Subject: Small drone in a protective cage, for looking into roof voids and ducts

Hello,

We are four people who build drones to order for surveyors. More and more of them ask for a small inspection drone in a ball-shaped cage, to send into roof voids, ducts and empty tanks. We expect to build 40 a year, one customer at a time.

It has to pass a 600 mm hatch any way up, and weigh no more than 850 g ready to fly. On top of that it carries the surveyor's own camera and lamp, 80 g together, with their own cell. We need 4.5 minutes of hover from a pack. The packs are ones our customers already own: three-cell lithium-polymer, 11.1 V, 1,100 mAh, 73 x 34 x 21 mm, 100 g, with an XT60 plug. Changing one should take a minute, without tools.

It will touch things. At walking pace, 1 m/s, no wall, ceiling or floor may reach the propellers. It should also roll along a concrete floor and take off again. We would like it to survive a 1 m drop onto concrete. A damaged part of the cage should be changed on site in 15 minutes with hand tools. The pilot often cannot see it, so its heading must stay within 10 degrees in hover. The places are dry and dusty, 5 to 35 °C.

Each drone may cost us 600 euros with labour, and we can spend 1,000 euros on tooling in all.

We have a small mill and lathe, filament and resin printers, a laser for wood and plastics, a sheet folder, an oven, a paint booth and an electronics bench. Local firms do metal cutting, anodising, casting, moulding, composites and circuit boards.

Regards,
the workshop

**Design reasoning**

## What the hatch, the pack and the walls ask for

I start from a mass budget of 655 g. The pieces come to about 750 g, so I size for 830 g with the camera: 8.1 N. Propeller guards, a foam shoe and a stronger deck and poles may bring that to the limit, 850 + 80 = 930 g or 9.1 N, which I take for wall, drop and rotors.

- **Hover:** the pack holds 11.1 V x 1.1 Ah = 12.2 Wh. Using 80% in 4.5 minutes allows 130 W.
- **Wall at 1 m/s:** 0.5 x 0.93 x 1² = 0.47 J, to be absorbed before anything reaches a propeller.
- **Drop of 1 m:** 0.93 x 9.81 x 1 = 9.1 J.
- **Knock on a pole:** I estimate 350 N at 2 m/s, twice the required speed, and size the poles for that.
- **Landing:** I estimate 120 N on the cage, 60 N at each pole, about 15 g.

## Letting the cage roll while the drone stays level

| Layout | Result |
|---|---|
| Cage fixed to the airframe | It cannot roll on a floor without turning the propellers over too |
| Cage on two gimbal rings | Two rings of 6 mm carbon tube, about 1.3 m round, add 62 g before pivots; one inside the other, they take 12 mm and two running gaps from the room round the propellers |
| Cage on one cross shaft | Chosen: two bearings, and no wire to the cage |

The price is that a sideways knock still turns the airframe; whether it rights itself and finds its heading again must be flown and measured before release. The pack hangs below the shaft, so the body settles level.

## Room round the propellers

Propellers of 140 mm stand on a 174 mm square. At 127 mm, hover power would rise by about a tenth to 143 W, and the pack would last 4.1 minutes. The blade tips clear the battens by 27 mm at the closest place. The whole cage turns inside a 494 mm ball, which leaves 53 mm all round in the hatch.

## A cage without a mould

| Construction | Result |
|---|---|
| Moulded lattice | The tool alone would pass 1,000 euros |
| Plain polypropylene strips | To match the chosen stiffness, a 5 mm spine would have to be 7 mm thick |
| Laser-cut polypropylene on carbon battens | Chosen: flat stock, no tool beyond a form |

A 5 x 1.5 mm batten is sprung under each leaf's spine. At the tightest bend its strain is 0.75/160 = 0.47%, or 610 MPa against 1,400 MPa; what a landing adds to that must still be worked out. A 3 mm batten would stand at 1,220 MPa before it touched anything.

There are six leaves, 60 degrees apart. Two are whole and four are halves. The halves leave openings above and below, about 210 mm wide, for the propellers' air and for a hand with a pack.

The drone rests on two spines with its axle 193 mm up. To roll off an opening it must tip over one spine, which needs a floor grip of 106/193 = 0.55. Bare polypropylene would slip on dusty concrete, so the middle bays carry rubber tape.

## Poles and shaft

Each leaf's tip and batten lie in a pocket of a printed hub, under an aluminium retainer. A batten brings up to 130,000 x 1.41/160 = 1,150 N mm of bending for good, so the hub is solid.

The shaft is a 6 x 4 mm carbon tube. In the landing case it sees 60 N x 178 mm x 3 / 51 mm⁴ = 630 MPa at the saddle. That would bend an aluminium tube; the battens' pultruded carbon is good for 1,400 MPa, but the tube's own strength isn't shown and must be had from its maker before I release it.

The shaft slides in two saddles between rubber buffers, which soften a knock on a pole.

## Airframe

The shaft lies on a 6.5 mm plywood frame, between two 6.5 mm cheeks glued on top. This makes the arms 13 mm deep without machining a channel. Four 45 mm posts hang the battery deck below the boards.

The pack leads would put about 5.5 µT on a compass in the middle in hover, some 15 degrees against the Earth's horizontal 20 µT. On a boom 112 mm out it is 1.1 µT, or 3 degrees.

## What each rotor needs and has

| | Needed | Available |
|---|---|---|
| Hover torque with camera | 0.022 N m | 0.033 N m rated |
| Torque at full thrust | 0.042 N m, 10.1 A | 0.050 N m; 12 A controller |
| Thrust of all four | 9.1 N | 17.2 N, before losses in cage and guards |

## How the pieces are made

| Pieces | Material | Process and what it asks |
|---|---|---|
| Leaves, half leaves, pole caps | PP, 1.5 mm | Laser, then set hot on a form: one thickness, rounded windows |
| Frame, cheeks, top plate | Plywood | Laser and paint: flat outlines |
| Battery deck | PC, 2 mm | Laser, fingers bent hot: relief beside each bend |
| Pole retainers | Aluminium 7075-T6 | Laser, anodised: a flat disc |
| Hubs, saddles | PETG | Printed solid; the hub's bearing seat is bored true |
| Posts, shaft ends | Aluminium 6061-T6, 7075-T6 | Turned from bar: round, with threads in line |
| Power and flight boards | FR4 | Etched and reflowed |

The receiver's foam pad is laser-cut. Motors, controllers, propellers, 685 bearings, battens, tube, receiver and compass are bought.

## Leads

Each controller has its own pair from the power board, through an XT30 plug. Motor leads fold their slack into slots in the arms. The pack's XT60 is the main disconnect.

## Building and mending it

1. Glue the cheeks on the frame and screw on the motors.
2. Lay in the shaft with its buffers, collars and ends, and bolt on the saddles.
3. Add top plate, posts, boards, controllers, deck and propellers.
4. Fit the hubs, then push in the leaves, each already bound to its batten.
5. Fit the tip screws, tighten the retainers and strap in the pack.

A damaged leaf comes out with its batten after two tip screws are removed and the retainers loosened.

## Check against the brief

| Target | Verdict |
|---|---|
| 600 mm hatch, any way up | Met: 494 mm |
| 850 g | To be weighed: the pieces come to about 750 g, over my own budget by 95 g, and guards, foam shoe and stronger deck and poles may use all that is left |
| 80 g camera | Met for thrust, 1.9 times the weight; the model has no clamp for it, and whether the surveyor brings one is still to be asked of the buyer |
| 4.5 minutes of hover | To be tested, and missed unless the weight of propeller guards, foam shoe and stronger deck and poles is saved elsewhere, and with it the power that the guards' drag takes: 4.5 at 130 W leaves nothing over, and each 10 g costs about 5 seconds; if that only covers the empty drone, about 3.9 with the camera |
| Their pack, changed in a minute | Fits; releasable strap and plug need no tools; time to be tested, with the foam shoe taken off and put back |
| Wall at 1 m/s | To be tested: I estimate 0.8 J at the weakest side, against 0.47 J, but the guards will stand in the room where the cage gives, so they must be on for the test |
| Rolls on concrete, takes off again | To be tested; from its height on a leaf the axle drops 27 mm over each opening and rises 27 mm over the rails, so it rolls with bumps |
| 1 m drop | Missed: I estimate 5.2 J, a 0.6 m drop; from 1 m the pack meets the floor, and a crushed pack can burn. Before release a foam shoe under it must take at least the other 9.1 - 5.2 = 3.9 J. If the shoe gives 12 mm, it pushes with 3,900/12 = 325 N on average, most of it through the battery deck. Each of the two 4.5 x 2 mm strips beside the deck's finger window would carry some 45 N, or 45 x 11.5 / 3 = about 170 MPa against polycarbonate's 65 MPa, so the deck must be made stronger with the shoe. The poles, sized for 2 m/s, must be made to stand the 4.4 m/s of such a fall; all three must then be drop-tested |
| Cage mended in 15 minutes | To be tested |
| Heading within 10 degrees | To be tested: 3 degrees from the pack leads |
| Dry, dusty, 5 to 35 °C | To be tested: motors are open and the bearings have only shields |
| 600 euros each, 1,000 for tooling | Not costed; flat laser-cut parts, printed hubs and bought battens serve it, but parts, labour and tooling must be added up against both limits |

Two more weak spots remain. A hand or the corner of a beam can enter an opening and reach a propeller. Bare blades can cut a hand, so before release each propeller must get a light guard that keeps both off; guards, foam shoe and what deck and poles gain together have to fit in the 100 g left under the limit. The model doesn't have these changes yet: it still shows bare propellers, no foam shoe under the pack, a deck too weak to carry one, and the poles sized for 2 m/s. The hubs carry the battens' load for good, so their creep needs watching: a hub under that load must first be shown to hold its shape at 35 °C.

design.py (build123d, millimetres) builds the pieces and their assembly, and ends with product, the parts list, where each made piece names the folder of its shop programs. Its other words: bodies: what moves as one, the first standing still; joins: how the copies of a body hold; joints: a tree, each at 0 in the pose drawn; flexible: thin and springy; rolls: how it runs on the floor; cables: drawn only; order: each copy with the way it comes from, and how far; show: about six seconds of the product at work; along: threaded on before the wire is fixed; wobbles: wheels off centre; in_place: wound, tied or threaded where it sits; carries: the load of its use; yearly: how many are made in a year; spec: the ratings, loads, sizes and flows of such a product; drives: what moves each axis; tools: tool points with their payload; balances: it walks, flies, swims or balances. Part 1 of 2:

FILE: design.py
import math
from functools import cache

from build123d import *


# Cage: six leaves round the X axis, two whole and four halved, each on a sprung carbon batten
SHEET = 1.5
LEAVES = 6
LEAF_ANGLE = 27  # half of the angle that a whole leaf covers about the axis
CROWN_R, CROWN_ANGLE = 240, 34  # inside radii and angles, from a leaf's middle to its tip: the bow of its batten, to which it is set hot
SHOULDER_R, SHOULDER_ANGLE = 161, 90 - CROWN_ANGLE
LAND_L = 30  # straight along one strut, between the forms for crown and shoulder
HUB_FLAT = 27  # the tips lie flat inside this radius
TIP_R = 7.5  # and end at this one
NODE_PITCH, BAYS = 89, 3  # bays to each side of the middle
RAIL_W, SPINE_W, STRUT_W = 9, 5, 4
WINDOW_R = (9, 9, 9, 8, 8, 7, 6)  # corners, window by window from the middle
STAR_R = 1  # more at the point of a window that meets a star
LUG_R, LUG_PITCH = 2, 7  # pairs of lugs on the spine; a binding lies between each pair
RAIL_SLOT = (7, 1.6)  # in each node of a rail
TWINE_D, TWINE_TURNS = 0.4, 6  # binds spine and batten
SPINE_TREAD_W, RAIL_TREAD_W, TREAD_T = 12, 6, 0.5  # rubber tape over a pair of lugs, and through a rail's slot
TREAD_BAYS = 1  # to each side of the middle, as far as the cage meets the floor
BATTEN_W, BATTEN_T, BATTEN_END_R = 5, 1.5, 13.5  # under each spine
TONGUE_W, TONGUE_ROOT_R, TIP_LAND_L = 12, 1.5, 56  # a leaf's tip and a cap's arm share a pocket of the hub
TIP_SCREW_R, CAP_SCREW_R = 10.5, 21  # through each tip, and between the tips
CAP_ARM_ANGLE, CAP_ARM_L, CAP_ROOT_R = 9, 30, 2  # a star: each arm follows its leaf, then runs straight
M2_CLEAR, M3_CLEAR = 2.4, 3.4

# Poles
BEARING_BORE, BEARING_D, BEARING_W = 5, 11, 5  # 685
BEARING_RINGS = (6.9, 7.3)  # where the inner ring ends and the outer begins
SEAT_D, JOURNAL_D = 10.94, 4.99  # the turning ring is pressed in, the standing one slides on
HUB_L = 27
HUB_D, HUB_FLANGE, HUB_ROOT_Z = 52, 3.4, 7.4  # the flange thickens from its rim to the trumpet
HUB_ROOT_D, HUB_WAIST_D, HUB_NOSE_D = 23, 12.6, 10
HUB_BORE, HUB_RELIEF_D, HUB_RELIEF = 7, 9, 1  # the bore runs clear while the hub rocks on its bearing, and steadies it on the shaft under a knock
BOSS_D, POCKET_PLAY, LAND_R = 14.6, 0.2, 2  # the boss pilots the cap and stops the tips; play at each side
POCKET_H = 2 * SHEET  # leaf and cap; boss, lands and bearing stand as high
SEAT_DEPTH = BEARING_W - POCKET_H
GROOVE_W, GROOVE_DEPTH = BATTEN_W + 0.5, BATTEN_T + 0.1  # the print's stock narrows it by 0.2
RETAINER_T, RETAINER_BORE = 1.21, 9
TIP_INSERT, CAP_INSERT = (2, 3, 4), (3, 4, 5)  # thread, outside, length
LEAD_IN = 0.3
ROD_D, ROD_BORE = 6, 4  # the bore
END_BODY_L, JOURNAL_L = 5, 4.8
SPIGOT_D, SPIGOT_L = 3.8, 18  # bonded into the tube
END_TAP, END_DRILL = 6.5, 8
SLEEVE_D, SLEEVE_L, SLEEVE_X = 7.3, 45, -128
BUFFER_D, BUFFER_L, BUFFER_SQUEEZE = 12, 16, 0.4  # fitted length, and how much longer it is free
COLLAR_BORE, COLLAR_L = 6.2, 6

# Frame; heights are measured from the cross shaft
MOTOR_XY, POST_XY = 87, 42
ARM_ANGLES = (45, 135, 225, 315)
FRAME_T, CHEEK_T, TOP_T = 6.5, 6.5, 2  # the layers
BODY_W, WINDOW, WINDOW_CORNER = 80, (62, 68), 5  # the sides that carry the saddles are the wider
PAD_D = 31
ARM_W, ROOT_R, NECK_R = 14, 8, 10
ARM_SLOT_W, ARM_SLOT = 7, (67, 106)  # holds the motor leads' slack
HEAD_ROOM_D, SHAFT_ROOM_D, RECESS_D = 6.6, 7, 17  # under a motor
LEDGE_W, LEDGE_R = 28, 3  # carries a shaft saddle
CHANNEL_W = ROD_D + 1
EAR_D, TOP_BAR_W, TOP_RIM, PLATE_R = 12, 10, 6, 3
BOOM_W, COMPASS_Y = 10, -112  # holds the compass away from the motor current
SADDLE_L, SADDLE_W, SADDLE_EAR_H, SADDLE_PITCH, SADDLE_PLAY = 12, 26, 4, 18, 0.4
POST_D, POST_L = 5.5, 45
POST_TAP, POST_DRILL = 10.5, 13
DECK_T, DECK_L, DECK_EAR_D = 2, 92, 16
DECK_W, DECK_LEG_W = 46, 11
STOP_W, STOP_L, STOP_R, STOP_PITCH, STOP_PLAY, STOP_RELIEF = 10, 13, 2, 23, 0.5, 3  # two fingers at each end of the pack

# Motor: 2204 outrunner with the 16 x 19 M3 base and an M5 propeller stud
MOTOR_D, MOTOR_H, MOTOR_SEAT, MOTOR_SEAT_D = 27, 20, 22, 11
MOTOR_HOLES = ((9.5, 0), (-9.5, 0), (0, 8), (0, -8))
BASE_T, BASE_RIM, BASE_SCALLOP_D = 4.5, 6, 8
RING_Z, RING_H, RING_T = 6.5, 8, 0.8
BELL_T, BELL_WINDOW = 1.5, (4.6, 5)
STATOR_D, STATOR_H, TEETH, COIL_H = 22, 4, 12, 8
MAGNETS, MAGNET_W, AIR_GAP = 14, 4.2, 0.25
TUBE_D, TUBE_H, SPINDLE_D = 9, 17, 3
MOTOR_BEARING_D, MOTOR_BEARING_W, MOTOR_BEARING_ZS = 7, 3, (2, 14)  # 683
CLIP_D, CLIP_T = 5, 0.5
STUD_D, STUD_L = 5, 13
PROP_HUB_D, PROP_HUB_H = 12, 7
BLADE = ((4, 7, 14, 2.6), (11, 10, 24, 2), (20, 14, 27, 1.6), (32, 15, 25, 1.4), (45, 13.5, 20, 1.1), (57, 10.5, 16, 0.9), (66, 6.5, 14, 0.7), (70, 2, 13, 0.5))  # radius, chord, angle, thickness
PROP_ANGLES = (53, 10, 60, 47)
SPINNER_D, SPINNER_H, SPINNER_FOOT, SPINNER_NOSE, SPINNER_TAP = 10, 13, 4, 2.5, 8

# Electrics
ESC, ESC_AT = (28, 20, 7), 84  # along the arm, across, high; from the middle
PHASE_PLUG, PHASE_PLUG_AT, PHASE_PITCH = (20, 12, 10), 86, 1.9  # under the tape
TAPE_W, TAPE_T, TAPE_AT = 18, 0.5, 84
STACK_PITCH, BOARD_T, BOARD_R, BOARD_HOLE = 30.5, 1.2, 3, 3.2  # the 30.5 mm flight-controller square
STANDOFF_AF, STANDOFF_L = 5.5, 10
DAMPER_D, DAMPER_L, DAMPER_STUD, DAMPER_TAP = 7, 10, 5, 5
POWER_BOARD, POWER_BOARD_Y = (50, 52), 1
XT30, XT30_AT, XT30_PITCH = (16, 10.2, 5.2), 44, 5  # in each controller's leads
ESC_PAD_AT, ESC_PAD_SIDE, ESC_PAD_HOLE = 25, 6.5, 1.3  # along and across an arm
PACK_PAD_X, PACK_PAD_Y, PACK_PAD_HOLE = 4.5, 22.5, 2.6
FEED_PAD_X, FEED_PAD_Y, FEED_PITCH, FEED_HOLE = 22.5, 5, 2.5, 0.8
FLIGHT_BOARD = (62, 40)
GH_PITCH, GH_SIDE, GH_DEPTH, GH_H, GH_PLUG, GH_INSET = 1.25, 3.25, 4, 4.25, 2.5, 1  # JST GH
ESC_SOCKET_Y, RADIO_SOCKET_Y, SIDE_SOCKET_X = 15, -5.5, 5.5
RECEIVER, RECEIVER_X, RECEIVER_PAD = (41, 22, 14), -10, (30, 18, 3)
COMPASS = (14, 13, 3.5)
PACK, PACK_X, PACK_R = (73, 34, 21), -15, 4
PACK_GRIP, PACK_GRIP_X = (38, 30, 3), -3  # hook and loop
STRAP_X, STRAP_W, STRAP_T = 3, 4.8, 1.2
XT60, XT60_X, XT60_PLUG_L, XT60_NOSE, XT60_PITCH = (16, 16, 8), -26, 10, 7, 7.2
TIE_W, TIE_T = 2.5, 1
PACK_WIRE, ESC_WIRE, PHASE_WIRE, SIGNAL_WIRE, THIN_WIRE = 3, 1.8, 1.4, 1.3, 1  # over their silicone: 16, 20 and 22 AWG, a twisted pair, 28 AWG
WIRE_BEND = 3.2  # in diameters
PACK_LOOP_X, SIGNAL_LOOP_X = -76, 39

# Worked out
LEAF_CURVE = ((CROWN_R, CROWN_ANGLE), (0, LAND_L), (SHOULDER_R, SHOULDER_ANGLE), (0, HUB_FLAT))
LEAF_RUNS = [math.radians(size) * (radius + SHEET / 2) if radius else size for radius, size in LEAF_CURVE]
LEAF_BREAKS = [sum(LEAF_RUNS[:k]) for k in range(1, len(LEAF_RUNS))]
POLE_S = sum(LEAF_RUNS)  # in the flat, from a leaf's middle to the axis
TIP_S, TIP_SCREW_S, BATTEN_S = POLE_S - TIP_R, POLE_S - TIP_SCREW_R, POLE_S - BATTEN_END_R
BATTEN_L = math.floor(2 * BATTEN_S - math.pi * (SHEET + BATTEN_T) / 2)  # it makes its half turn inside the leaf, and is the shorter for it
BAY_S = [bay * NODE_PITCH for bay in range(-BAYS, BAYS + 1)]
TREAD_S = [bay * NODE_PITCH for bay in range(-TREAD_BAYS, TREAD_BAYS + 1)]


def leaf_curve(s):
    """Run, drop and slope of a leaf's inner face, s along the flat from its middle."""
    run = drop = slope = 0
    for k, ((radius, _), length) in enumerate(zip(LEAF_CURVE, LEAF_RUNS)):
        step = s if k == len(LEAF_RUNS) - 1 else min(s, length)
        if radius:
            turned = slope + step / (radius + SHEET / 2)
            run += radius * (math.sin(turned) - math.sin(slope))
            drop += radius * (math.cos(slope) - math.cos(turned))
            slope = turned
        else:
            run += step * math.cos(slope)
            drop += step * math.sin(slope)
        s -= step
    return run, drop, slope


POLE_X, CAGE_R, _ = leaf_curve(POLE_S)
LEAF_STEP = 360 / LEAVES
AXIS_Z = (CAGE_R + SHEET) * math.cos(math.radians(LEAF_STEP / 2)) + (SPINE_W / 2 + LUG_R) * math.sin(math.radians(LEAF_STEP / 2)) + TREAD_T
ROLL_TURN = round(2 * math.pi * (CAGE_R + SHEET) / math.cos(math.radians(LEAF_ANGLE)))  # once round, on the rails
END_L = SPIGOT_L + END_BODY_L + JOURNAL_L
ROD_L = math.floor(2 * (POLE_X - SEAT_DEPTH - END_BODY_L))  # the ends butt on it through their glue
LEDGE_X, SADDLE_X = BODY_W / 2 + SADDLE_L, (BODY_W + SADDLE_L) / 2
MOTOR_AT, POST_AT = MOTOR_XY * math.sqrt(2), POST_XY * math.sqrt(2)
CHEEK_Z = -ROD_D / 2
FRAME_Z = CHEEK_Z - FRAME_T
TOP_Z = CHEEK_Z + CHEEK_T
DECK_Z = FRAME_Z - POST_L - DECK_T
POWER_Z = TOP_Z - STANDOFF_L - BOARD_T
FLIGHT_Z = POWER_Z - DAMPER_L - BOARD_T
RECEIVER_Z = FLIGHT_Z - RECEIVER_PAD[2] - RECEIVER[2]
PACK_Z = DECK_Z - PACK_GRIP[2] - PACK[2]
XT30_Z = FRAME_Z - 4.5
STOP_XS = [PACK_X + side * (PACK[0] / 2 + STOP_PLAY - STOP_R) for side in (-1, 1)]  # where the fingers' bends begin
STOP_FLAT = math.pi / 2 * (STOP_R + DECK_T / 2) + STOP_L
ON_BASE = (Align.CENTER, Align.CENTER, Align.MIN)
HANGING = (Align.CENTER, Align.CENTER, Align.MAX)


def leaf_plane(s):
    """The plane that touches a leaf's inner face at s; its Z points outward."""
    run, drop, slope = leaf_curve(abs(s))
    side = math.copysign(1, s)
    return Plane((side * run, 0, CAGE_R - drop), (math.cos(slope), 0, -side * math.sin(slope)), (side * math.sin(slope), 0, math.cos(slope)))


def leaf_point(s, across=0, out=0):
    return leaf_plane(s).from_local_coords((0, across, out))


def leaf_width(s):
    """From the spine's middle to the rail's outer edge."""
    return leaf_point(s).Z * math.tan(math.radians(LEAF_ANGLE))


def rail_point(s):
    """On the rail's inner edge, in the flat."""
    return s, leaf_width(s) - RAIL_W * math.hypot(1, leaf_width(s + 0.5) - leaf_width(s - 0.5))


def rail_node(s):
    """The middle of a rail's slot, in the flat; X runs along the rail."""
    return Location(rail_point(s), math.degrees(math.atan(leaf_width(s + 0.5) - leaf_width(s - 0.5))))


def lug_places(side):
    return [(s + way * LUG_PITCH / 2, side * SPINE_W / 2) for s in BAY_S for way in (-1, 1)]


@cache
def leaf_openings(whole):
    """The windows and rail slots of a leaf, in the flat."""
    nodes = [(k * NODE_PITCH / 2, 0) if k % 2 else rail_point(k * NODE_PITCH / 2) for k in range(-2 * BAYS - 1, 2 * BAYS + 2)]
    with BuildSketch() as openings:
        with BuildLine():
            Polyline(nodes[1], nodes[0], nodes[-1], nodes[-2])
            for bay in range(-BAYS, BAYS):
                ThreePointArc(*(rail_point((bay + part) * NODE_PITCH) for part in (0, 0.5, 1)))
        make_face()
        Rectangle(2 * POLE_S, SPINE_W, mode=Mode.SUBTRACT)
        for start, end in zip(nodes, nodes[1:]):
            SlotCenterPoint((Vector(start) + Vector(end)) / 2, end, STRUT_W, mode=Mode.SUBTRACT)
        windows = []
        for window in openings.faces():
            k = round(abs(window.center().X) / (NODE_PITCH / 2))
            point, *others = window.vertices().sort_by(Axis.Y)
            window = window.fillet_2d(WINDOW_R[k], others)
            windows.append(window.fillet_2d(WINDOW_R[k] + STAR_R * (k % 2), [window.vertices().sort_by_distance(point)[0]]))
        add(windows, mode=Mode.REPLACE)
        with Locations(lug_places(1)):
            Circle(LUG_R, mode=Mode.SUBTRACT)
        with Locations([rail_node(s) for s in BAY_S]):
            SlotOverall(*RAIL_SLOT)
        if whole:
            mirror(about=Plane.XZ)
    return openings.sketch


@cache
def free_edge():
    """What stands out from a half leaf's spine, in the flat: the lugs, and a land at each tip for the cap's arm."""
    with BuildSketch() as edge:
        with Locations(lug_places(-1)):
            Circle(LUG_R)
        with GridLocations(2 * POLE_S - TIP_LAND_L, 0, 2, 1):
            SlotOverall(TIP_LAND_L, TONGUE_W)
    return edge.sketch


@cache
def tip_waste():
    """What is cut away beside a tip's tongue, about the cage's axis."""
    with BuildSketch() as waste:
        with GridLocations(0, TONGUE_W + HUB_D / 2, 1, 2):
            RectangleRounded(HUB_D, HUB_D / 2, TONGUE_ROOT_R)
    return waste.sketch


def wrapped(face):
    """A flat shape laid on the leaf's curve, as a solid that runs square through the sheet."""
    middle = leaf_plane(face.center().X)
    ends = []
    for end in (middle.offset(-LEAF_RUNS[0] / 16), middle.offset(2 * SHEET)):
        curves = []
        for edge in face.outer_wire().edges():
            spots = [edge @ (k / 8) for k in range(9)]
            rays = [(leaf_point(spot.X, spot.Y), leaf_plane(spot.X).z_dir) for spot in spots]
            points = [start + way * ((end.origin - start).dot(end.z_dir) / way.dot(end.z_dir)) for start, way in rays]
            curves.append(Edge.make_spline(points[:-1], periodic=True) if edge.is_closed else Edge.make_spline(points, parameters=list(range(9))))
        ends.append(Wire(curves))
    return Solid.make_loft(ends, ruled=True)


def curved_strip(reach, inner, outer):
    """The side view of a strip that follows the leaf's curve to reach on each side, from inner to outer above the leaf's inner face."""
    stations = sorted(side * s for s in (*LEAF_BREAKS, reach) for side in (-1, 1))
    with BuildSketch() as strip:
        with BuildLine():
            flat = lambda s, out: (leaf_point(s, 0, out).X, leaf_point(s, 0, out).Z)
            for start, end in zip(stations, stations[1:]):
                for out in (inner, outer):
                    if (leaf_plane(start).z_dir - leaf_plane(end).z_dir).length < 1e-6:
                        Line(flat(start, out), flat(end, out))
                    else:
                        ThreePointArc(flat(start, out), flat((start + end) / 2, out), flat(end, out))
            for end in (stations[0], stations[-1]):
                Line(flat(end, inner), flat(end, outer))
        make_face()
    return strip.sketch


def leaf_body(whole):
    strip, beside = curved_strip(TIP_S, 0, SHEET), tip_waste()
    openings = [wrapped(face) for face in leaf_openings(whole).faces()]
    kept = [] if whole else [wrapped(face) for face in free_edge().faces()]
    with BuildPart() as leaf:
        with BuildSketch(Plane.XZ):
            add(strip)
        extrude(amount=CAGE_R, both=True)
        for s in (k * (TIP_S + 1) / 16 for k in range(-16, 17)):
            with BuildSketch(Plane(leaf_point(s), (0, 1, 0), leaf_plane(s).x_dir)):
                Rectangle(2 * leaf_width(s), 6 * SHEET)
        loft(mode=Mode.INTERSECT)
        if not whole:
            with BuildPart(Plane.XZ.offset(SPINE_W / 2), mode=Mode.PRIVATE) as waste:
                Box(3 * POLE_X, 3 * CAGE_R, CAGE_R, align=ON_BASE)
            add(waste.part.cut(*kept), mode=Mode.SUBTRACT)
        add(openings, mode=Mode.SUBTRACT)
        with BuildSketch(leaf_plane(-POLE_S), leaf_plane(POLE_S)):
            add(beside)
        extrude(amount=2 * SHEET, both=True, mode=Mode.SUBTRACT)
        with Locations([leaf_plane(side * TIP_SCREW_S).location for side in (-1, 1)]):
            Cylinder(M2_CLEAR / 2, 4 * SHEET, mode=Mode.SUBTRACT)
    return leaf.part


def make_leaf():
    return leaf_body(True)


def make_half_leaf():
    return leaf_body(False)


def between_tips(radius):
    return PolarLocations(radius, LEAVES, LEAF_STEP / 2)


def star(width, reach, root):
    """An arm for each leaf, with rounded roots."""
    with BuildSketch() as arms:
        with PolarLocations(reach / 2, LEAVES):
            Rectangle(reach, width)
        fillet([v for v in arms.vertices() if Vector(v).length < reach], root)
    return arms.sketch


def cap_centre():
    """The flat middle of a pole cap, as far as the bends of its arms."""
    arms = star(TONGUE_W, HUB_FLAT, CAP_ROOT_R)
    with BuildSketch() as centre:
        add(arms)
        Circle(BOSS_D / 2 + POCKET_PLAY, mode=Mode.SUBTRACT)
        with PolarLocations(TIP_SCREW_R, LEAVES):
            Circle(M2_CLEAR / 2, mode=Mode.SUBTRACT)
    return centre.sketch


def make_pole_cap():
    centre, bend = cap_centre(), Axis((HUB_FLAT, 0, -SHOULDER_R - SHEET), (0, 1, 0))
    with BuildPart() as arm:
        with BuildSketch(Plane.YZ.offset(HUB_FLAT)):
            Rectangle(TONGUE_W, SHEET, align=(Align.CENTER, Align.MIN))
        revolve(axis=bend, revolution_arc=CAP_ARM_ANGLE)
        slope = math.radians(CAP_ARM_ANGLE)
        outward = Vector(math.sin(slope), 0, math.cos(slope))
        with BuildSketch(Plane(bend.position + outward * (SHOULDER_R + SHEET), (math.cos(slope), 0, -math.sin(slope)), outward)):
            Rectangle(CAP_ARM_L - TONGUE_W / 2, TONGUE_W, align=(Align.MIN, Align.CENTER))
            with Locations((CAP_ARM_L - TONGUE_W / 2, 0)):
                Circle(TONGUE_W / 2)
        extrude(amount=SHEET)
    with BuildPart() as cap:
        extrude(centre, amount=SHEET)
        with PolarLocations(0, LEAVES):
            add(arm.part)
    return cap.part


def make_pole_retainer():
    """Roofs the hub's pockets against the battens' spring, and holds the bearing's outer ring against a knock on the pole."""
    with BuildPart() as retainer:
        with BuildSketch():
            Circle(HUB_D / 2)
            Circle(RETAINER_BORE / 2, mode=Mode.SUBTRACT)
            with PolarLocations(TIP_SCREW_R, LEAVES):
                Circle(M2_CLEAR / 2, mode=Mode.SUBTRACT)
            with between_tips(CAP_SCREW_R):
                Circle(M3_CLEAR / 2, mode=Mode.SUBTRACT)
        extrude(amount=RETAINER_T)
    return retainer.part


def make_pole_hub():
    """The tips lie on z = 0, each in a pocket between two lands, with a groove under it for its batten."""
    pockets = star(TONGUE_W + 2 * POCKET_PLAY, HUB_D, LAND_R)
    with BuildPart() as hub:
        with BuildSketch(Plane.XZ):
            with BuildLine():
                Polyline(
                    (HUB_NOSE_D / 2, HUB_L), (HUB_BORE / 2, HUB_L), (HUB_BORE / 2, SEAT_DEPTH + 2 * HUB_RELIEF),
                    (HUB_RELIEF_D / 2, SEAT_DEPTH + HUB_RELIEF), (HUB_RELIEF_D / 2, SEAT_DEPTH),
                    (SEAT_D / 2, SEAT_DEPTH), (SEAT_D / 2, LEAD_IN - POCKET_H), (SEAT_D / 2 + LEAD_IN, -POCKET_H),  # seat for the 685 bearing
                    (BOSS_D / 2 - LEAD_IN, -POCKET_H), (BOSS_D / 2, LEAD_IN - POCKET_H), (BOSS_D / 2, 0),
                    (HUB_D / 2, 0), (HUB_D / 2, HUB_FLANGE), (HUB_ROOT_D / 2, HUB_ROOT_Z))
                ThreePointArc((HUB_ROOT_D / 2, HUB_ROOT_Z), (HUB_WAIST_D / 2, (HUB_ROOT_Z + HUB_L) / 2), (HUB_NOSE_D / 2, HUB_L))
            make_face()
        revolve(axis=Axis.Z)
        with BuildSketch() as lands:
            Circle(HUB_D / 2)
            add(pockets, mode=Mode.SUBTRACT)
            fillet([v for v in lands.vertices() if Vector(v).length > CAP_SCREW_R and abs(v.Y) > 0.01], LAND_R)  # the pockets' lead-ins
        extrude(amount=-POCKET_H)
        with BuildSketch():
            with PolarLocations(BATTEN_END_R - POCKET_PLAY, LEAVES):
                Rectangle(HUB_D / 2, GROOVE_W, align=(Align.MIN, Align.CENTER))
            with PolarLocations(HUB_D / 2, LEAVES):
                Rectangle(GROOVE_W, GROOVE_W, rotation=45)  # the grooves' lead-ins
        extrude(amount=GROOVE_DEPTH, mode=Mode.SUBTRACT)
        with PolarLocations(TIP_SCREW_R, LEAVES):
            Cylinder(TIP_INSERT[1] / 2, TIP_INSERT[2] + 1.2, align=ON_BASE, mode=Mode.SUBTRACT)
        with between_tips(CAP_SCREW_R):
            Cylinder(CAP_INSERT[1] / 2, 2 * HUB_ROOT_Z, mode=Mode.SUBTRACT)
    return hub.part


def make_shaft_end():
    with BuildPart() as end:
        Cylinder(SPIGOT_D / 2, SPIGOT_L, align=ON_BASE)  # for the 6 x 4 carbon tube
        with Locations((0, 0, SPIGOT_L)):
            Cylinder(ROD_D / 2, END_BODY_L, align=ON_BASE)
            Cylinder(JOURNAL_D / 2, END_BODY_L + JOURNAL_L, align=ON_BASE)  # journal for the 685 bearing
        chamfer(end.edges().group_by(Axis.Z)[0] + end.edges().group_by(Axis.Z)[-1], LEAD_IN)
        with BuildSketch(Plane.XZ):
            Polygon((0, END_L), (0, END_L - END_DRILL - 0.75), (1.25, END_L - END_DRILL), (1.25, END_L - END_TAP), (1.5, END_L - END_TAP), (1.5, END_L), align=None)  # M3
        revolve(axis=Axis.Z, mode=Mode.SUBTRACT)
    return end.part


def make_post():
    with BuildPart() as post:
        Cylinder(POST_D / 2, POST_L, align=ON_BASE)
        chamfer(post.edges().filter_by(GeomType.CIRCLE), LEAD_IN)
        with BuildSketch(Plane.XZ):
            Polygon((0, 0), (1.5, 0), (1.5, POST_TAP), (1.25, POST_TAP), (1.25, POST_DRILL), (0, POST_DRILL + 0.75), align=None)  # M3
        bore = revolve(axis=Axis.Z, mode=Mode.SUBTRACT)
        mirror(bore, about=Plane.XY.offset(POST_L / 2), mode=Mode.SUBTRACT)
    return post.part


def on_arms(radius):
    return PolarLocations(radius, len(ARM_ANGLES), ARM_ANGLES[0])


@cache
def frame_outline():
    """The X that frame and cheeks share, with its window, lead slots and post holes."""
    with BuildSketch() as outline:
        Rectangle(BODY_W, BODY_W)
        with on_arms(MOTOR_AT / 2):
            Rectangle(MOTOR_AT, ARM_W)
        with on_arms(MOTOR_AT):
            Circle(PAD_D / 2)
        fillet([v for v in outline.vertices() if Vector(v).length < POST_AT], ROOT_R)
        fillet([v for v in outline.vertices() if POST_AT < Vector(v).length < MOTOR_AT], NECK_R)
        RectangleRounded(*WINDOW, WINDOW_CORNER, mode=Mode.SUBTRACT)
        with on_arms(sum(ARM_SLOT) / 2):
            SlotOverall(ARM_SLOT[1] - ARM_SLOT[0], ARM_SLOT_W, mode=Mode.SUBTRACT)
        with on_arms(POST_AT):
            Circle(M3_CLEAR / 2, mode=Mode.SUBTRACT)
    return outline.sketch


def make_frame():
    outline = frame_outline()
    with BuildPart() as frame:
        with BuildSketch() as plan:
            add(outline)
            with GridLocations(LEDGE_X + BODY_W / 2, 0, 2, 1):
                Rectangle(LEDGE_X - BODY_W / 2, LEDGE_W)
            fillet([v for v in plan.vertices() if abs(abs(v.Y) - LEDGE_W / 2) < 0.01], LEDGE_R)
            with GridLocations(2 * SADDLE_X, SADDLE_PITCH, 2, 2):
                Circle(M3_CLEAR / 2, mode=Mode.SUBTRACT)
            with on_arms(MOTOR_AT):  # room for the heads of the motor screws
                Circle(RECESS_D / 2, mode=Mode.SUBTRACT)
                with Locations(*MOTOR_HOLES):
                    Circle(HEAD_ROOM_D / 2, mode=Mode.SUBTRACT)
        extrude(amount=FRAME_T)
    return frame.part


def make_arm_cheek():
    outline = frame_outline()
    with BuildPart() as cheek:
        with BuildSketch():
            add(outline)
            with on_arms(MOTOR_AT):  # the motor's 16 x 19 M3 cross
                Circle(SHAFT_ROOM_D / 2, mode=Mode.SUBTRACT)
                with Locations(*MOTOR_HOLES):
                    Circle(M3_CLEAR / 2, mode=Mode.SUBTRACT)
            with Locations((0, CHANNEL_W / 2)):
                Rectangle(3 * MOTOR_AT, 2 * MOTOR_AT, align=(Align.CENTER, Align.MIN), mode=Mode.INTERSECT)
        extrude(amount=CHEEK_T)
    return cheek.part


def make_top_plate():
    with BuildSketch() as vents:
        Rectangle(BODY_W - 2 * TOP_RIM, BODY_W - 2 * TOP_RIM)
        with on_arms(POST_AT / 2):
            Rectangle(POST_AT, TOP_BAR_W, mode=Mode.SUBTRACT)
        fillet(vents.vertices(), PLATE_R)
    with BuildPart() as plate:
        with BuildSketch() as plan:
            Rectangle(BODY_W, BODY_W)
            with on_arms(POST_AT / 2):
                SlotCenterToCenter(POST_AT, EAR_D)
            Rectangle(BOOM_W, -COMPASS_Y, align=(Align.CENTER, Align.MAX))
            fillet([v for v in plan.vertices() if Vector(v).length < POST_AT], PLATE_R)
            with Locations((0, COMPASS_Y)):
                RectangleRounded(COMPASS[0] + 2, COMPASS[1] + 2, PLATE_R)
            add(vents.sketch, mode=Mode.SUBTRACT)
            with on_arms(POST_AT):
                Circle(M3_CLEAR / 2, mode=Mode.SUBTRACT)
            with GridLocations(STACK_PITCH, STACK_PITCH, 2, 2):
                Circle(M3_CLEAR / 2, mode=Mode.SUBTRACT)
        extrude(amount=TOP_T)
    return plate.part


def stop_places():
    """The root of each finger that stops the pack, on the deck's underside; X points away from the pack."""
    return [Location((x, side * STOP_PITCH / 2), angle) for x, angle in zip(STOP_XS, (180, 0)) for side in (-1, 1)]


def deck_plan():
    """The flat part of the deck, as far as the bends of its fingers."""
    with BuildSketch() as plan:
        Rectangle(DECK_L, DECK_W)
        with GridLocations(2 * POST_XY, 0, 2, 1):
            Rectangle(DECK_LEG_W, 2 * POST_XY)
        with on_arms(POST_AT):
            Circle(DECK_EAR_D / 2)
        fillet([v for v in plan.vertices() if abs(v.Y) < POST_XY - 1], PLATE_R)
        with Locations((STOP_XS[1] - STOP_RELIEF, 0)):  # the right-hand fingers are cut from this window
            RectangleRounded(STOP_FLAT + STOP_RELIEF + DECK_T, STOP_PITCH + STOP_W + 2 * DECK_T, 1, align=(Align.MIN, Align.CENTER), mode=Mode.SUBTRACT)
        with Locations(stop_places()):
            Rectangle(2 * STOP_RELIEF, STOP_W, align=(Align.MAX, Align.CENTER))
        with on_arms(POST_AT):
            Circle(M3_CLEAR / 2, mode=Mode.SUBTRACT)
        with Locations((STRAP_X, 0)), GridLocations(0, PACK[1] + 2, 1, 2):
            RectangleRounded(STRAP_W + 1.2, 2, 0.5, mode=Mode.SUBTRACT)
        with Locations((XT60_X, 0)), GridLocations(0, XT60[1] + 2, 1, 2):
            RectangleRounded(TIE_W + 1.5, 2, 0.5, mode=Mode.SUBTRACT)
    return plan.sketch


def finger_plan():
    """A finger beyond its bend."""
    with BuildSketch() as plan:
        Rectangle(STOP_L, STOP_W, align=(Align.MIN, Align.CENTER))
        fillet(plan.vertices().group_by(Axis.X)[-1], PLATE_R)
    return plan.sketch


def make_battery_deck():
    plan, tip = deck_plan(), finger_plan()
    with BuildPart() as finger:
        with BuildSketch(Plane.YZ):
            Rectangle(STOP_W, DECK_T, align=(Align.CENTER, Align.MIN))
        revolve(axis=Axis((0, 0, -STOP_R), (0, 1, 0)), revolution_arc=90)
        with BuildSketch(Plane((STOP_R, 0, -STOP_R), (0, 0, -1), (1, 0, 0))):
            add(tip)
        extrude(amount=DECK_T)
    with BuildPart() as deck:
        extrude(plan, amount=DECK_T)
        with Locations(stop_places()):
            add(finger.part)
    return deck.part


def make_shaft_saddle():
    """Straddles the shaft, which slides in it against the buffers; it butts on the cheeks, and its ears stand on the frame's ledge."""
    with BuildPart() as saddle:
        with BuildSketch(Plane.YZ) as section:
            with Locations((0, CHEEK_Z)):
                Rectangle(SADDLE_W, SADDLE_EAR_H, align=(Align.CENTER, Align.MIN))
            fillet(section.vertices().group_by(Axis.Y)[-1], 1)
            Circle(BUFFER_D / 2)
            with Locations((0, CHEEK_Z)):
                Rectangle(SADDLE_W, BUFFER_D, align=(Align.CENTER, Align.MAX), mode=Mode.SUBTRACT)
            with Locations((0, CHEEK_Z)):
                SlotCenterToCenter(ROD_D, ROD_D + SADDLE_PLAY, rotation=90, mode=Mode.SUBTRACT)
            chamfer(section.vertices().group_by(Axis.Y)[0].sort_by(Axis.X)[1:3], 2 * LEAD_IN)
        extrude(amount=SADDLE_L / 2, both=True)
        with GridLocations(0, SADDLE_PITCH, 1, 2):
            Cylinder(M3_CLEAR / 2, BUFFER_D, mode=Mode.SUBTRACT)
    return saddle.part


def pad(size):
    with BuildPart() as piece:
        with BuildSketch():
            RectangleRounded(size[0], size[1], PLATE_R)
        extrude(amount=size[2])
    return piece.part


def make_receiver_pad():
    return pad(RECEIVER_PAD)


def arm_xy(angle, along, across):
    point = Vector(along, across).rotate(Axis.Z, angle)
    return point.X, point.Y


ESC_PADS = [[arm_xy(angle, ESC_PAD_AT, side * ESC_PAD_SIDE) for side in (1, -1)] for angle in ARM_ANGLES]  # plus, minus
PACK_PADS = [(side * PACK_PAD_X, PACK_PAD_Y) for side in (1, -1)]  # plus, minus
FEED_PADS = [(FEED_PAD_X, FEED_PAD_Y + k * FEED_PITCH) for k in (1, 0, -1)]  # 5 V, pack sense, ground


def make_power_board():
    with BuildPart() as board:
        with BuildSketch():
            with Locations((0, POWER_BOARD_Y)):
                RectangleRounded(*POWER_BOARD, BOARD_R)
            with GridLocations(STACK_PITCH, STACK_PITCH, 2, 2):
                Circle(BOARD_HOLE / 2, mode=Mode.SUBTRACT)
            for places, hole in ((sum(ESC_PADS, []), ESC_PAD_HOLE), (PACK_PADS, PACK_PAD_HOLE), (FEED_PADS, FEED_HOLE)):
                with Locations(places):
                    Circle(hole / 2, mode=Mode.SUBTRACT)
        extrude(amount=BOARD_T)
    return board.part


def make_flight_board():
    with BuildPart() as board:
        with BuildSketch():
            RectangleRounded(*FLIGHT_BOARD, BOARD_R)
            with GridLocations(STACK_PITCH, STACK_PITCH, 2, 2):
                Circle(BOARD_HOLE / 2, mode=Mode.SUBTRACT)
        extrude(amount=BOARD_T)
    return board.part


# Bought: the cage's battens, bindings and treads
def make_batten():
    """Straight as sold, drawn as it is sprung."""
    strip = curved_strip(BATTEN_S, -BATTEN_T, 0)
    with BuildPart() as batten:
        with BuildSketch(Plane.XZ):
            add(strip)
        extrude(amount=BATTEN_W / 2, both=True)
    return batten.part


def wrap(corners, width, thickness):
    """Twine or tape drawn tight round a section."""
    with BuildPart() as turns:
        with BuildSketch(Plane.YZ):
            Polygon(*corners, align=None)
            offset(amount=thickness)
            Polygon(*corners, align=None, mode=Mode.SUBTRACT)
        extrude(amount=width / 2, both=True)
    return turns.part


def both_sides(half):
    return half + [(-y, z) for y, z in reversed(half)]


def make_spine_binding():
    return wrap(both_sides([(BATTEN_W / 2, -BATTEN_T), (SPINE_W / 2, SHEET)]), TWINE_TURNS * TWINE_D, TWINE_D)


def make_spine_tread():
    """Covers a binding and its lugs; it only grips the floor, and is renewed when worn."""
    lugs = SPINE_W / 2 + LUG_R
    return wrap(both_sides([(BATTEN_W / 2 + TWINE_D, -BATTEN_T - TWINE_D), (lugs, 0), (lugs, SHEET), (SPINE_W / 2 + TWINE_D, SHEET + TWINE_D)]), SPINE_TREAD_W, TREAD_T)


def make_rail_tread():
    return wrap([(RAIL_SLOT[1] / 2, 0), (RAIL_W, 0), (RAIL_W, SHEET), (RAIL_SLOT[1] / 2, SHEET)], RAIL_TREAD_W, TREAD_T)


# Bought: the motor
def make_motor_base():
    with BuildPart() as base:
        with BuildSketch():
            Circle(MOTOR_D / 2)
        extrude(amount=BASE_RIM)
        chamfer(base.edges().group_by(Axis.Z)[0], 1)
        with Locations((0, 0, BASE_T)):
            Cylinder(MOTOR_D / 2 - 1.2, BASE_RIM, align=ON_BASE, mode=Mode.SUBTRACT)
        with PolarLocations(MOTOR_D / 2 - BASE_SCALLOP_D * 0.6, 4, 45):
            Cylinder(BASE_SCALLOP_D * 0.35, BASE_T, align=ON_BASE, mode=Mode.SUBTRACT)  # air windows
        with Locations((-MOTOR_D / 2, 0, BASE_T)):
            Box(MOTOR_D / 4, 4 * PHASE_PITCH, BASE_RIM, align=ON_BASE, mode=Mode.SUBTRACT)  # the leads' way out
        Cylinder(TUBE_D / 2, TUBE_H, align=ON_BASE)
        Cylinder(MOTOR_BEARING_D / 2 - 0.5, TUBE_H, align=ON_BASE, mode=Mode.SUBTRACT)
        Cylinder(MOTOR_BEARING_D / 2, MOTOR_BEARING_ZS[0] + MOTOR_BEARING_W, align=ON_BASE, mode=Mode.SUBTRACT)
        with Locations((0, 0, MOTOR_BEARING_ZS[1])):
            Cylinder(MOTOR_BEARING_D / 2, MOTOR_BEARING_W, align=ON_BASE, mode=Mode.SUBTRACT)
        with Locations(*MOTOR_HOLES):
            Cylinder(1.5, BASE_T, align=ON_BASE, mode=Mode.SUBTRACT)  # M3
    return base.part


def make_motor_windings():
    with BuildPart() as stator:
        with Locations((0, 0, RING_Z + RING_H / 2)):
            Cylinder(STATOR_D / 2, STATOR_H)  # the steel teeth's tips
            Cylinder(STATOR_D / 2 - 1, COIL_H)  # the coils stand out above and below
            Cylinder(TUBE_D / 2, COIL_H, mode=Mode.SUBTRACT)
            with PolarLocations(STATOR_D * 0.42, TEETH):
                Box(STATOR_D * 0.3, STATOR_D * 0.04, COIL_H, mode=Mode.SUBTRACT)
    return stator.part


def ring(bore, outside, width):
    with BuildPart() as piece:
        Cylinder(outside / 2, width, align=ON_BASE)
        Cylinder(bore / 2, width, align=ON_BASE, mode=Mode.SUBTRACT)
    return piece.part


def bearing_ring(bore, outside, seat):
    """One ring of the 685, chamfered where it meets its seat."""
    with BuildPart() as piece:
        add(ring(bore, outside, BEARING_W))
        chamfer([e for e in piece.edges().filter_by(GeomType.CIRCLE) if abs(2 * e.radius - seat) < 0.01], 0.15)
    return piece.part


def make_motor_bearing():
    return ring(SPINDLE_D + 0.04, MOTOR_BEARING_D, MOTOR_BEARING_W)


def make_magnet_ring():
    with BuildPart() as piece:
        with BuildSketch(Plane.XY.offset(RING_Z + 1)):
            with PolarLocations(STATOR_D / 2, MAGNETS):
                Rectangle(MOTOR_D - STATOR_D - RING_T, MAGNET_W)
            Circle(STATOR_D / 2 + AIR_GAP, mode=Mode.SUBTRACT)
        extrude(amount=RING_H - 2)
        with BuildSketch(Plane.XY.offset(RING_Z)):
            Circle(MOTOR_D / 2)
            Circle(MOTOR_D / 2 - RING_T, mode=Mode.SUBTRACT)
        extrude(amount=RING_H)
    return piece.part


def make_motor_bell():
    with BuildPart() as bell:
        with BuildSketch(Plane.XY.offset(RING_Z + RING_H)):
            Circle(MOTOR_D / 2)
        extrude(amount=MOTOR_H - RING_Z - RING_H)
        chamfer(bell.edges().group_by(Axis.Z)[-1], 1)
        with Locations((0, 0, MOTOR_H - BELL_T)):
            Cylinder(MOTOR_D / 2 - BELL_T, MOTOR_H, align=HANGING, mode=Mode.SUBTRACT)
        with BuildSketch(Plane.XY.offset(MOTOR_H)):
            with PolarLocations(MOTOR_D / 2 - BELL_WINDOW[0] / 2, 6):
                RectangleRounded(2 * BELL_WINDOW[0], BELL_WINDOW[1], 1)  # air windows between six spokes
        extrude(amount=-2 * BELL_T, mode=Mode.SUBTRACT)
        with Locations((0, 0, MOTOR_SEAT)):
            Cylinder(MOTOR_SEAT_D / 2, MOTOR_SEAT - MOTOR_H + BELL_T, align=HANGING)
            Cylinder(CLIP_D / 2, MOTOR_SEAT - TUBE_H - 0.05, align=HANGING)
            Cylinder(SPINDLE_D / 2, MOTOR_SEAT - CLIP_T, align=HANGING)
            Cylinder(STUD_D / 2, STUD_L, align=ON_BASE)
        with Locations((0, 0, MOTOR_BEARING_ZS[0] - 0.05)):
            Cylinder(CLIP_D / 2, CLIP_T, align=HANGING)  # circlip
        chamfer(bell.edges().group_by(Axis.Z)[-1], 0.5)
    return bell.part


@cache
def make_clockwise_propeller():
    with BuildPart() as blade:
        for radius, chord, angle, thickness in BLADE:
            with BuildSketch(Plane((radius, 0, PROP_HUB_H / 2), Vector(0, 1, 0).rotate(Axis.X, -angle), (1, 0, 0))):
                with BuildLine():
                    for side in (1, -1):
                        ThreePointArc((-chord / 2, 0), (0, side * thickness / 2), (chord / 2, 0))
                make_face()
        loft()
    with BuildPart() as prop:
        Cylinder(PROP_HUB_D / 2, PROP_HUB_H, align=ON_BASE)
        with PolarLocations(0, 2):
            add(blade.part)
        Cylinder(STUD_D / 2 + 0.05, PROP_HUB_H, align=ON_BASE, mode=Mode.SUBTRACT)
    return prop.part


def make_anticlockwise_propeller():
    return mirror(make_clockwise_propeller(), about=Plane.XZ)


def make_spinner_nut():
    with BuildPart() as nut:
        with BuildSketch(Plane.XZ):
            with BuildLine():
                Polyline((0, SPINNER_H), (0, SPINNER_TAP), (STUD_D / 2, SPINNER_TAP), (STUD_D / 2, 0), (SPINNER_D / 2, 0), (SPINNER_D / 2, SPINNER_FOOT))
                flank = TangentArc((SPINNER_D / 2, SPINNER_FOOT), (SPINNER_NOSE, SPINNER_H - 1.5), tangent=(0, 1))
                TangentArc(flank @ 1, (0, SPINNER_H), tangent=flank % 1)
            make_face()
        revolve(axis=Axis.Z)
        with Locations((0, 0, SPINNER_TAP + 1.5)):
            Cylinder(0.8, SPINNER_D, rotation=(90, 0, 0), mode=Mode.SUBTRACT)  # for a tommy bar
    return nut.part


# Bought: electrics
def sleeved(size, radius):
    with BuildPart() as piece:
        Box(*size, align=ON_BASE)
        fillet(piece.edges(), radius)
    return piece.part


def make_speed_controller():
    return sleeved(ESC, 2)


def phase_plug_section():
    _, width, height = PHASE_PLUG
    with BuildSketch() as section:
        Polygon((-width / 2, 0), (width / 2, 0), (width / 2, height / 2), (width / 4, height), (-width / 4, height), (-width / 2, height / 2), align=None)
        fillet(section.vertices(), 1.5)
    return section.sketch


def make_motor_plug():
    section = phase_plug_section()
    with BuildPart() as plug:
        with BuildSketch(Plane.YZ):
            add(section)
        extrude(amount=PHASE_PLUG[0] / 2, both=True)
    return plug.part


def make_controller_plug():
    with BuildPart() as plug:
        with BuildSketch(Plane.YZ) as section:
            Rectangle(*XT30[1:])
            chamfer(section.vertices().group_by(Axis.X)[0], 1.2)  # the key
        extrude(amount=XT30[0] / 2, both=True)
    return plug.part


def make_arm_tape():
    """Drawn tight round controller, arm and motor plug; its origin lies level with the cross shaft."""
    _, width, height = PHASE_PLUG
    low, top = FRAME_Z - ESC[2], TOP_Z + height
    half = [(ESC[1] / 2, low), (ESC[1] / 2, FRAME_Z - 1), (ARM_W / 2, FRAME_Z + 4), (ARM_W / 2, TOP_Z), (width / 2, TOP_Z + height * 0.6), (width / 4, top)]
    with BuildSketch() as inside:
        Polygon(*both_sides(half), align=None)
        fillet(inside.vertices().group_by(Axis.Y)[0], 2)
        fillet(inside.vertices().group_by(Axis.Y)[-1], 1.5)
    with BuildPart() as tape:
        with BuildSketch(Plane.YZ):
            add(inside.sketch)
            offset(amount=TAPE_T)
            add(inside.sketch, mode=Mode.SUBTRACT)
        extrude(amount=TAPE_W / 2, both=True)
    return tape.part


def signal_plug(poles):
    """A JST GH side-entry socket with its plug; the mouth lies on x = 0 and faces +X."""
    width = (poles - 1) * GH_PITCH
    with BuildPart() as plug:
        Box(GH_DEPTH, width + GH_SIDE + GH_PITCH, GH_H, align=(Align.MAX, Align.CENTER, Align.MIN))
        with Locations((0, 0, GH_H / 2)):
            Box(GH_PLUG, width + GH_SIDE - 0.75, GH_H - 1.5, align=(Align.MIN, Align.CENTER, Align.CENTER))
        with Locations((0, 0, GH_H - 0.75)):
            Box(GH_PLUG, width + 1, 0.6, align=(Align.MIN, Align.CENTER, Align.MIN))  # latch
    return plug.part


def make_receiver():
    with BuildPart() as case:
        Box(*RECEIVER, align=ON_BASE)
        fillet(case.edges(), 1)
        with Locations((RECEIVER[0] / 2, 0, RECEIVER[2] / 2)):
            Box(2 * GH_PLUG, 8, 2.6)  # three-pole servo plug
    return case.part


def make_compass():
    with BuildPart() as module:
        with BuildSketch():
            RectangleRounded(COMPASS[0], COMPASS[1], 1)
        extrude(amount=BOARD_T)
        with Locations((0, 2)):
            Box(4, 4, COMPASS[2] - 0.8, align=ON_BASE)  # sensor
        with Locations((0, -COMPASS[1] / 2)):
            Box(8, 4, COMPASS[2], align=(Align.CENTER, Align.MIN, Align.MIN))  # lead's plug
    return module.part


def make_battery():
    with BuildPart() as pack:
        Box(*PACK, align=ON_BASE)
        fillet(pack.faces().sort_by(Axis.X)[0].edges().filter_by(Axis.Y), 2 * PACK_R)
        fillet([e for side in pack.faces().filter_by(Axis.Y) for e in side.edges()], PACK_R / 2)
    return pack.part


def xt60_section(inset):
    with BuildSketch() as section:
        with Locations((0, XT60[2] / 2)):
            Rectangle(XT60[1] - 2 * inset, XT60[2] - 2 * inset)
        chamfer(section.vertices().group_by(Axis.X)[0], 2 - inset / 2)  # the key
    return section.sketch


def make_power_socket():
    outside, inside = xt60_section(0), xt60_section(0.8)
    with BuildPart() as socket:
        with BuildSketch(Plane.YZ):
            add(outside)
        extrude(amount=XT60[0] / 2, both=True)
        with BuildSketch(Plane.YZ.offset(-XT60[0] / 2)):
            add(inside)
        extrude(amount=XT60_NOSE, mode=Mode.SUBTRACT)
    return socket.part


def make_battery_plug():
    outside, inside = xt60_section(0), xt60_section(0.8)
    with BuildPart() as plug:
        with BuildSketch(Plane.YZ):
            add(outside)
        extrude(amount=-XT60_PLUG_L)
        with BuildSketch(Plane.YZ):
            add(inside)
        extrude(amount=XT60_NOSE)
    return plug.part


def cable_tie(across, high, width, thickness):
    """Drawn tight round a bundle that stands on z = 0, its head on top."""
    with BuildPart() as tie:
        with BuildSketch(Plane.YZ):
            with Locations((0, high / 2)):
                RectangleRounded(across + 2 * thickness, high + 2 * thickness, thickness)
                Rectangle(across, high, mode=Mode.SUBTRACT)
        extrude(amount=width / 2, both=True)
        with BuildSketch(Plane.XY.offset(high)):
            with Locations((0, -across / 4)):
                RectangleRounded(width + 2.4, width + 2.4, 1)
        extrude(amount=3.6 * thickness)
    return tie.part


def make_battery_strap():
    return cable_tie(PACK[1], PACK[2] + PACK_GRIP[2] + DECK_T, STRAP_W, STRAP_T)


def make_socket_tie():
    return cable_tie(XT60[1], XT60[2] + DECK_T, TIE_W, TIE_T)


# Bought: fasteners
def button_screw(length):
    """ISO 7380, M3."""
    with BuildPart() as screw:
        with BuildSketch(Plane.XZ):
            with BuildLine():
                Polyline((1.15, 1.65), (0, 1.65), (0, -length), (1.15, -length), (1.5, 0.35 - length), (1.5, 0), (2.85, 0), (2.85, 0.25))
                RadiusArc((2.85, 0.25), (1.15, 1.65), -3.5)
            make_face()
        revolve(axis=Axis.Z)
        with BuildSketch(Plane.XY.offset(1.65)):
            RegularPolygon(0.99, 6, major_radius=False)
        extrude(amount=-1.1, mode=Mode.SUBTRACT)
    return screw.part


def pan_screw(length):
    """ISO 7045, M2."""
    with BuildPart() as screw:
        Cylinder(2, 1.6, align=ON_BASE)
        fillet(screw.edges().group_by(Axis.Z)[-1], 0.85)
        Cylinder(1, length, align=HANGING)
        chamfer(screw.edges().group_by(Axis.Z)[0], 0.24)
        with Locations((0, 0, 1.6)):
            Box(2, 0.5, 2, mode=Mode.SUBTRACT)
            Box(0.5, 2, 2, mode=Mode.SUBTRACT)
    return screw.part


def make_lock_nut():
    """ISO 10511, M3."""
    with BuildPart() as nut:
        with BuildSketch():
            RegularPolygon(2.75, 6, major_radius=False)
        extrude(amount=2.4)
        Cylinder(2.6, 4, align=ON_BASE)
        chamfer(nut.edges().group_by(Axis.Z)[-1], 0.4)
        Cylinder(1.5, 4, align=ON_BASE, mode=Mode.SUBTRACT)
    return nut.part


def heat_set_insert(thread_d, outside, length):
    with BuildPart() as insert:
        Cylinder(outside / 2, length, align=HANGING)
        Cylinder(thread_d / 2, length, align=HANGING, mode=Mode.SUBTRACT)
    return insert.part


def make_standoff():
    with BuildPart() as standoff:
        with BuildSketch():
            RegularPolygon(STANDOFF_AF / 2, 6, major_radius=False)
            Circle(1.5, mode=Mode.SUBTRACT)  # M3
        extrude(amount=STANDOFF_L)
    return standoff.part


def make_damper():
    with BuildPart() as damper:
        Cylinder(DAMPER_D / 2, DAMPER_L, align=ON_BASE)
        Cylinder(1.5, DAMPER_L + DAMPER_STUD, align=ON_BASE)  # M3
        Cylinder(1.5, DAMPER_TAP, align=ON_BASE, mode=Mode.SUBTRACT)
    return damper.part


def make_cross_shaft():
    with BuildPart() as rod:
        Cylinder(ROD_D / 2, ROD_L)
        Cylinder(ROD_BORE / 2, ROD_L, mode=Mode.SUBTRACT)
    return rod.part


# Places
CENTRE = Pos(0, 0, AXIS_Z)
ARMS = [CENTRE * Rot(0, 0, angle) for angle in ARM_ANGLES]
MOTORS = [arm * Pos(MOTOR_AT, 0, TOP_Z) for arm in ARMS]
PROPS = [motor * Pos(0, 0, MOTOR_SEAT) * Rot(0, 0, blade - arm) for motor, blade, arm in zip(MOTORS, PROP_ANGLES, ARM_ANGLES)]
POSTS = [arm * Pos(POST_AT, 0, 0) for arm in ARMS]
STACK = [CENTRE * Pos(*arm_xy(angle, STACK_PITCH / math.sqrt(2), 0)) for angle in ARM_ANGLES]
SIDES = [CENTRE * Rot(0, 0, angle) for angle in (0, 180)]
POLES = [side * Location(Plane((POLE_X, 0, 0), (0, 1, 0), (1, 0, 0))) for side in SIDES]  # Z points outward
FLIP, ALONG_X = Rot(180, 0, 0), Rot(0, 90, 0)

SADDLE_BOLTS = [side * Pos(SADDLE_X, way * SADDLE_PITCH / 2, 0) for side in SIDES for way in (1, -1)]
WHOLE_LEAVES = [CENTRE * Rot(angle, 0, 0) for angle in (90, -90)]
HALF_LEAVES = [leaf * Rot(way * LEAF_STEP, 0, 0) * Rot(0, 0, 90 - 90 * way) for leaf in WHOLE_LEAVES for way in (1, -1)]
ALL_LEAVES = WHOLE_LEAVES + HALF_LEAVES
RAILS = [(n, turn) for n in range(LEAVES) for turn in (0, 180)[:1 + (n < len(WHOLE_LEAVES))]]  # its leaf, and its side
BINDINGS, SPINE_TREADS = ([leaf * leaf_plane(s).location for leaf in ALL_LEAVES for s in bays] for bays in (BAY_S, TREAD_S))
RAIL_TREADS = [ALL_LEAVES[n] * Rot(0, 0, turn) * leaf_plane(s).location * Pos(-s, 0) * rail_node(s) for n, turn in RAILS for s in TREAD_S]
TIPS = [pole * Rot(0, 0, k * LEAF_STEP) * Pos(TIP_SCREW_R, 0) for pole in POLES for k in range(LEAVES)]
LANDS = [pole * Rot(0, 0, (k + 0.5) * LEAF_STEP) * Pos(CAP_SCREW_R, 0, POCKET_H) for pole in POLES for k in range(LEAVES)]
MOUTH_X, MOUTH_Y = (size / 2 - GH_INSET for size in FLIGHT_BOARD)
ESC_SOCKETS = [Pos(x * MOUTH_X, y * ESC_SOCKET_Y) * Rot(0, 0, 90 - 90 * x) for x, y in ((1, 1), (-1, 1), (-1, -1), (1, -1))]
RADIO_SOCKET, FEED_SOCKET = Pos(MOUTH_X, RADIO_SOCKET_Y), Pos(MOUTH_X, FEED_PAD_Y)
COMPASS_SOCKET = Pos(SIDE_SOCKET_X, -MOUTH_Y) * Rot(0, 0, -90)
UNDER_FLIGHT = CENTRE * Pos(0, 0, FLIGHT_Z)  # all sockets hang under the board, their latches toward the open deck


def lead(d, colour, place, *corners):
    """A lead on the airframe, from corner to corner with round bends."""
    points = [(place * Pos(*corner)).position for corner in corners]
    ways = [(end - start).normalized() for start, end in zip(points, points[1:])]
    run, radius = [(points[0], ways[0])], WIRE_BEND * d
    for corner, before, after in zip(points[1:], ways, ways[1:]):
        half = math.radians(before.get_angle(after)) / 2
        crest = corner + (after - before).normalized() * radius * (1 / math.cos(half) - 1)
        run.append((corner - before * radius * math.tan(half), before))
        if half > 0.3:
            run.append((crest, (before + after).normalized()))
        run.append((corner + after * radius * math.tan(half), after))
    run.append((points[-1], ways[-1]))
    run = [run[0]] + [now for last, now in zip(run, run[1:-1]) if min((now[0] - last[0]).length, (now[0] - points[-1]).length) > 0.3] + [run[-1]]
    return {"d": d, "finish": f"{colour} rubber", "through": [["airframe", [round(v, 3) for v in point], [round(v, 4) for v in way]] for point, way in run]}


def harness():
    leads = []
    esc_in, esc_out, esc_z = ESC_AT - ESC[0] / 2, ESC_AT + ESC[0] / 2, FRAME_Z - ESC[2] / 2
    plug_in, plug_out = PHASE_PLUG_AT - PHASE_PLUG[0] / 2, PHASE_PLUG_AT + PHASE_PLUG[0] / 2
    base, notch_z = MOTOR_AT - MOTOR_D / 2, TOP_Z + BASE_T + PHASE_WIRE / 2 + 0.1
    fold_z, xt30_in, xt30_out = FRAME_Z + 6, XT30_AT - XT30[0] / 2, XT30_AT + XT30[0] / 2
    mouth_x, mouth_y, mouth_z = MOUTH_X + GH_PLUG, MOUTH_Y + GH_PLUG, FLIGHT_Z - GH_H / 2
    for arm, socket in zip(ARMS, ESC_SOCKETS):
        for y, z in ((-PHASE_PITCH, TOP_Z + 2.5), (0, TOP_Z + 7), (PHASE_PITCH, TOP_Z + 2.5)):  # three phases: windings to plug, and plug to controller, folded into the arm's slot
            leads.append(lead(PHASE_WIRE, "black", arm, (base + 6, y, TOP_Z + RING_Z), (base + 3, y, notch_z), (base - 2, y, notch_z), (plug_out + 3, y, z), (plug_out, y, z)))
            leads.append(lead(PHASE_WIRE, "black", arm, (plug_in, y, z), (plug_in - 5, y, z), (plug_in - 5, y, fold_z), (esc_out + 5, y, fold_z), (esc_out + 5, y, esc_z), (esc_out, y, esc_z)))
        for side, colour in ((1, "red"), (-1, "black")):  # power board to plug, and plug to controller, round the post
            wide, pole = side * ESC_PAD_SIDE, side * XT30_PITCH / 2
            leads.append(lead(ESC_WIRE, colour, arm, (ESC_PAD_AT, wide, POWER_Z), (ESC_PAD_AT, wide, XT30_Z), (xt30_in - 3, pole, XT30_Z), (xt30_in, pole, XT30_Z)))
            leads.append(lead(ESC_WIRE, colour, arm, (xt30_out, pole, XT30_Z), (xt30_out + 2.5, pole, XT30_Z), (POST_AT + 1, wide, XT30_Z), (esc_in, wide, XT30_Z)))
        x, y = math.copysign(1, socket.position.X), math.copysign(1, socket.position.Y)  # throttle signal, past the post; a twisted pair as one lead
        start, rise, turn = (arm_xy(ARM_ANGLES[0], *spot) for spot in ((esc_in, 0), (esc_in - 4, 0), (POST_AT, -2 * POST_D)))
        corners = ((*start, esc_z), (*rise, esc_z), (*turn, mouth_z), (POST_XY, ESC_SOCKET_Y, mouth_z), (mouth_x, ESC_SOCKET_Y, mouth_z))
        leads.append(lead(SIGNAL_WIRE, "white", CENTRE, *[(x * a, y * b, c) for a, b, c in corners]))
    socket_z, pack_z = DECK_Z + DECK_T + XT60[2] / 2, PACK_Z + 2 * PACK_R + 0.5
    for y, (pad_x, pad_y), colour in zip((-XT60_PITCH / 2, XT60_PITCH / 2), PACK_PADS, ("red", "black")):  # pack to plug, and socket to power board
        leads.append(lead(PACK_WIRE, colour, CENTRE, (PACK_X - PACK[0] / 2, y, pack_z), (PACK_LOOP_X, y, pack_z), (PACK_LOOP_X, y, socket_z), (XT60_X - XT60[0] / 2 - XT60_PLUG_L, y, socket_z)))
        leads.append(lead(PACK_WIRE, colour, CENTRE, (XT60_X + XT60[0] / 2, y, socket_z), (pad_x, y, socket_z), (pad_x, pad_y, socket_z + 6), (pad_x, pad_y, POWER_Z)))
    radio_z = RECEIVER_Z + RECEIVER[2] / 2
    for (pad_x, y), colour in zip(FEED_PADS, ("red", "orange", "brown")):  # 5 V, pack sense and ground, on every other pole of their plug
        leads.append(lead(THIN_WIRE, colour, CENTRE, (pad_x, y, POWER_Z), (pad_x, y, esc_z), (SIGNAL_LOOP_X, y, esc_z), (SIGNAL_LOOP_X, y, mouth_z), (mouth_x, y, mouth_z)))
    for k, colour in zip((-1, 0, 1), ("orange", "red", "brown")):  # the receiver's lead, in a servo plug's order: signal, 5 V, ground
        y = RADIO_SOCKET_Y + k * GH_PITCH
        leads.append(lead(THIN_WIRE, colour, CENTRE, (mouth_x, y, mouth_z), (SIGNAL_LOOP_X, y, mouth_z), (SIGNAL_LOOP_X, y, radio_z), (mouth_x - 3, y, radio_z),
                          (mouth_x - 13, 2 * k * GH_PITCH, radio_z), (RECEIVER_X + RECEIVER[0] / 2 + GH_PLUG, 2 * k * GH_PITCH, radio_z)))
    compass_z, gap_y = TOP_Z + TOP_T + COMPASS[2] / 2, 5 - WINDOW[1] / 2
    leads.append(lead(THIN_WIRE, "black", CENTRE, (0, COMPASS_Y + COMPASS[1] / 2, compass_z), (0, gap_y, compass_z), (SIDE_SOCKET_X, gap_y, mouth_z), (SIDE_SOCKET_X, -mouth_y, mouth_z)))  # a four-core ribbon as one lead
    aerial_x = RECEIVER_X - RECEIVER[0] / 2
    leads.append(lead(THIN_WIRE, "grey", CENTRE, (aerial_x, 0, radio_z), (aerial_x - 27, 0, radio_z), (aerial_x - 37, 0, radio_z + 9)))  # aerial
    return leads


def copies(name, count):
    return [f"{name}-{n + 1}" for n in range(count)]


def share(name, count, n):
    """The nth run of so many copies."""
    return copies(name, count * (n + 1))[count * n:]


def put(names, way, travel):
    return {"put": [names] if isinstance(names, str) else names, "from": [round(v, 4) for v in way], "travel": travel}


def outward(place):
    return tuple(Plane(place).z_dir)


def thread(d, pitch, start, end, male=False, left=False):
    return {"male": male, "left": left, "d": d, "pitch": pitch, "from": list(start), "to": list(end)}


if __name__ == "__main__":
    leaf, half_leaf, pole_cap, pole_hub = make_leaf(), make_half_leaf(), make_pole_cap(), make_pole_hub()
    batten, binding, retainer = make_batten(), make_spine_binding(), make_pole_retainer()
    spine_tread, rail_tread = make_spine_tread(), make_rail_tread()
    shaft_end, saddle, arm_cheek, post = make_shaft_end(), make_shaft_saddle(), make_arm_cheek(), make_post()
    buffer, collar = ring(ROD_D, BUFFER_D, BUFFER_L + BUFFER_SQUEEZE), ring(COLLAR_BORE, BUFFER_D, COLLAR_L)
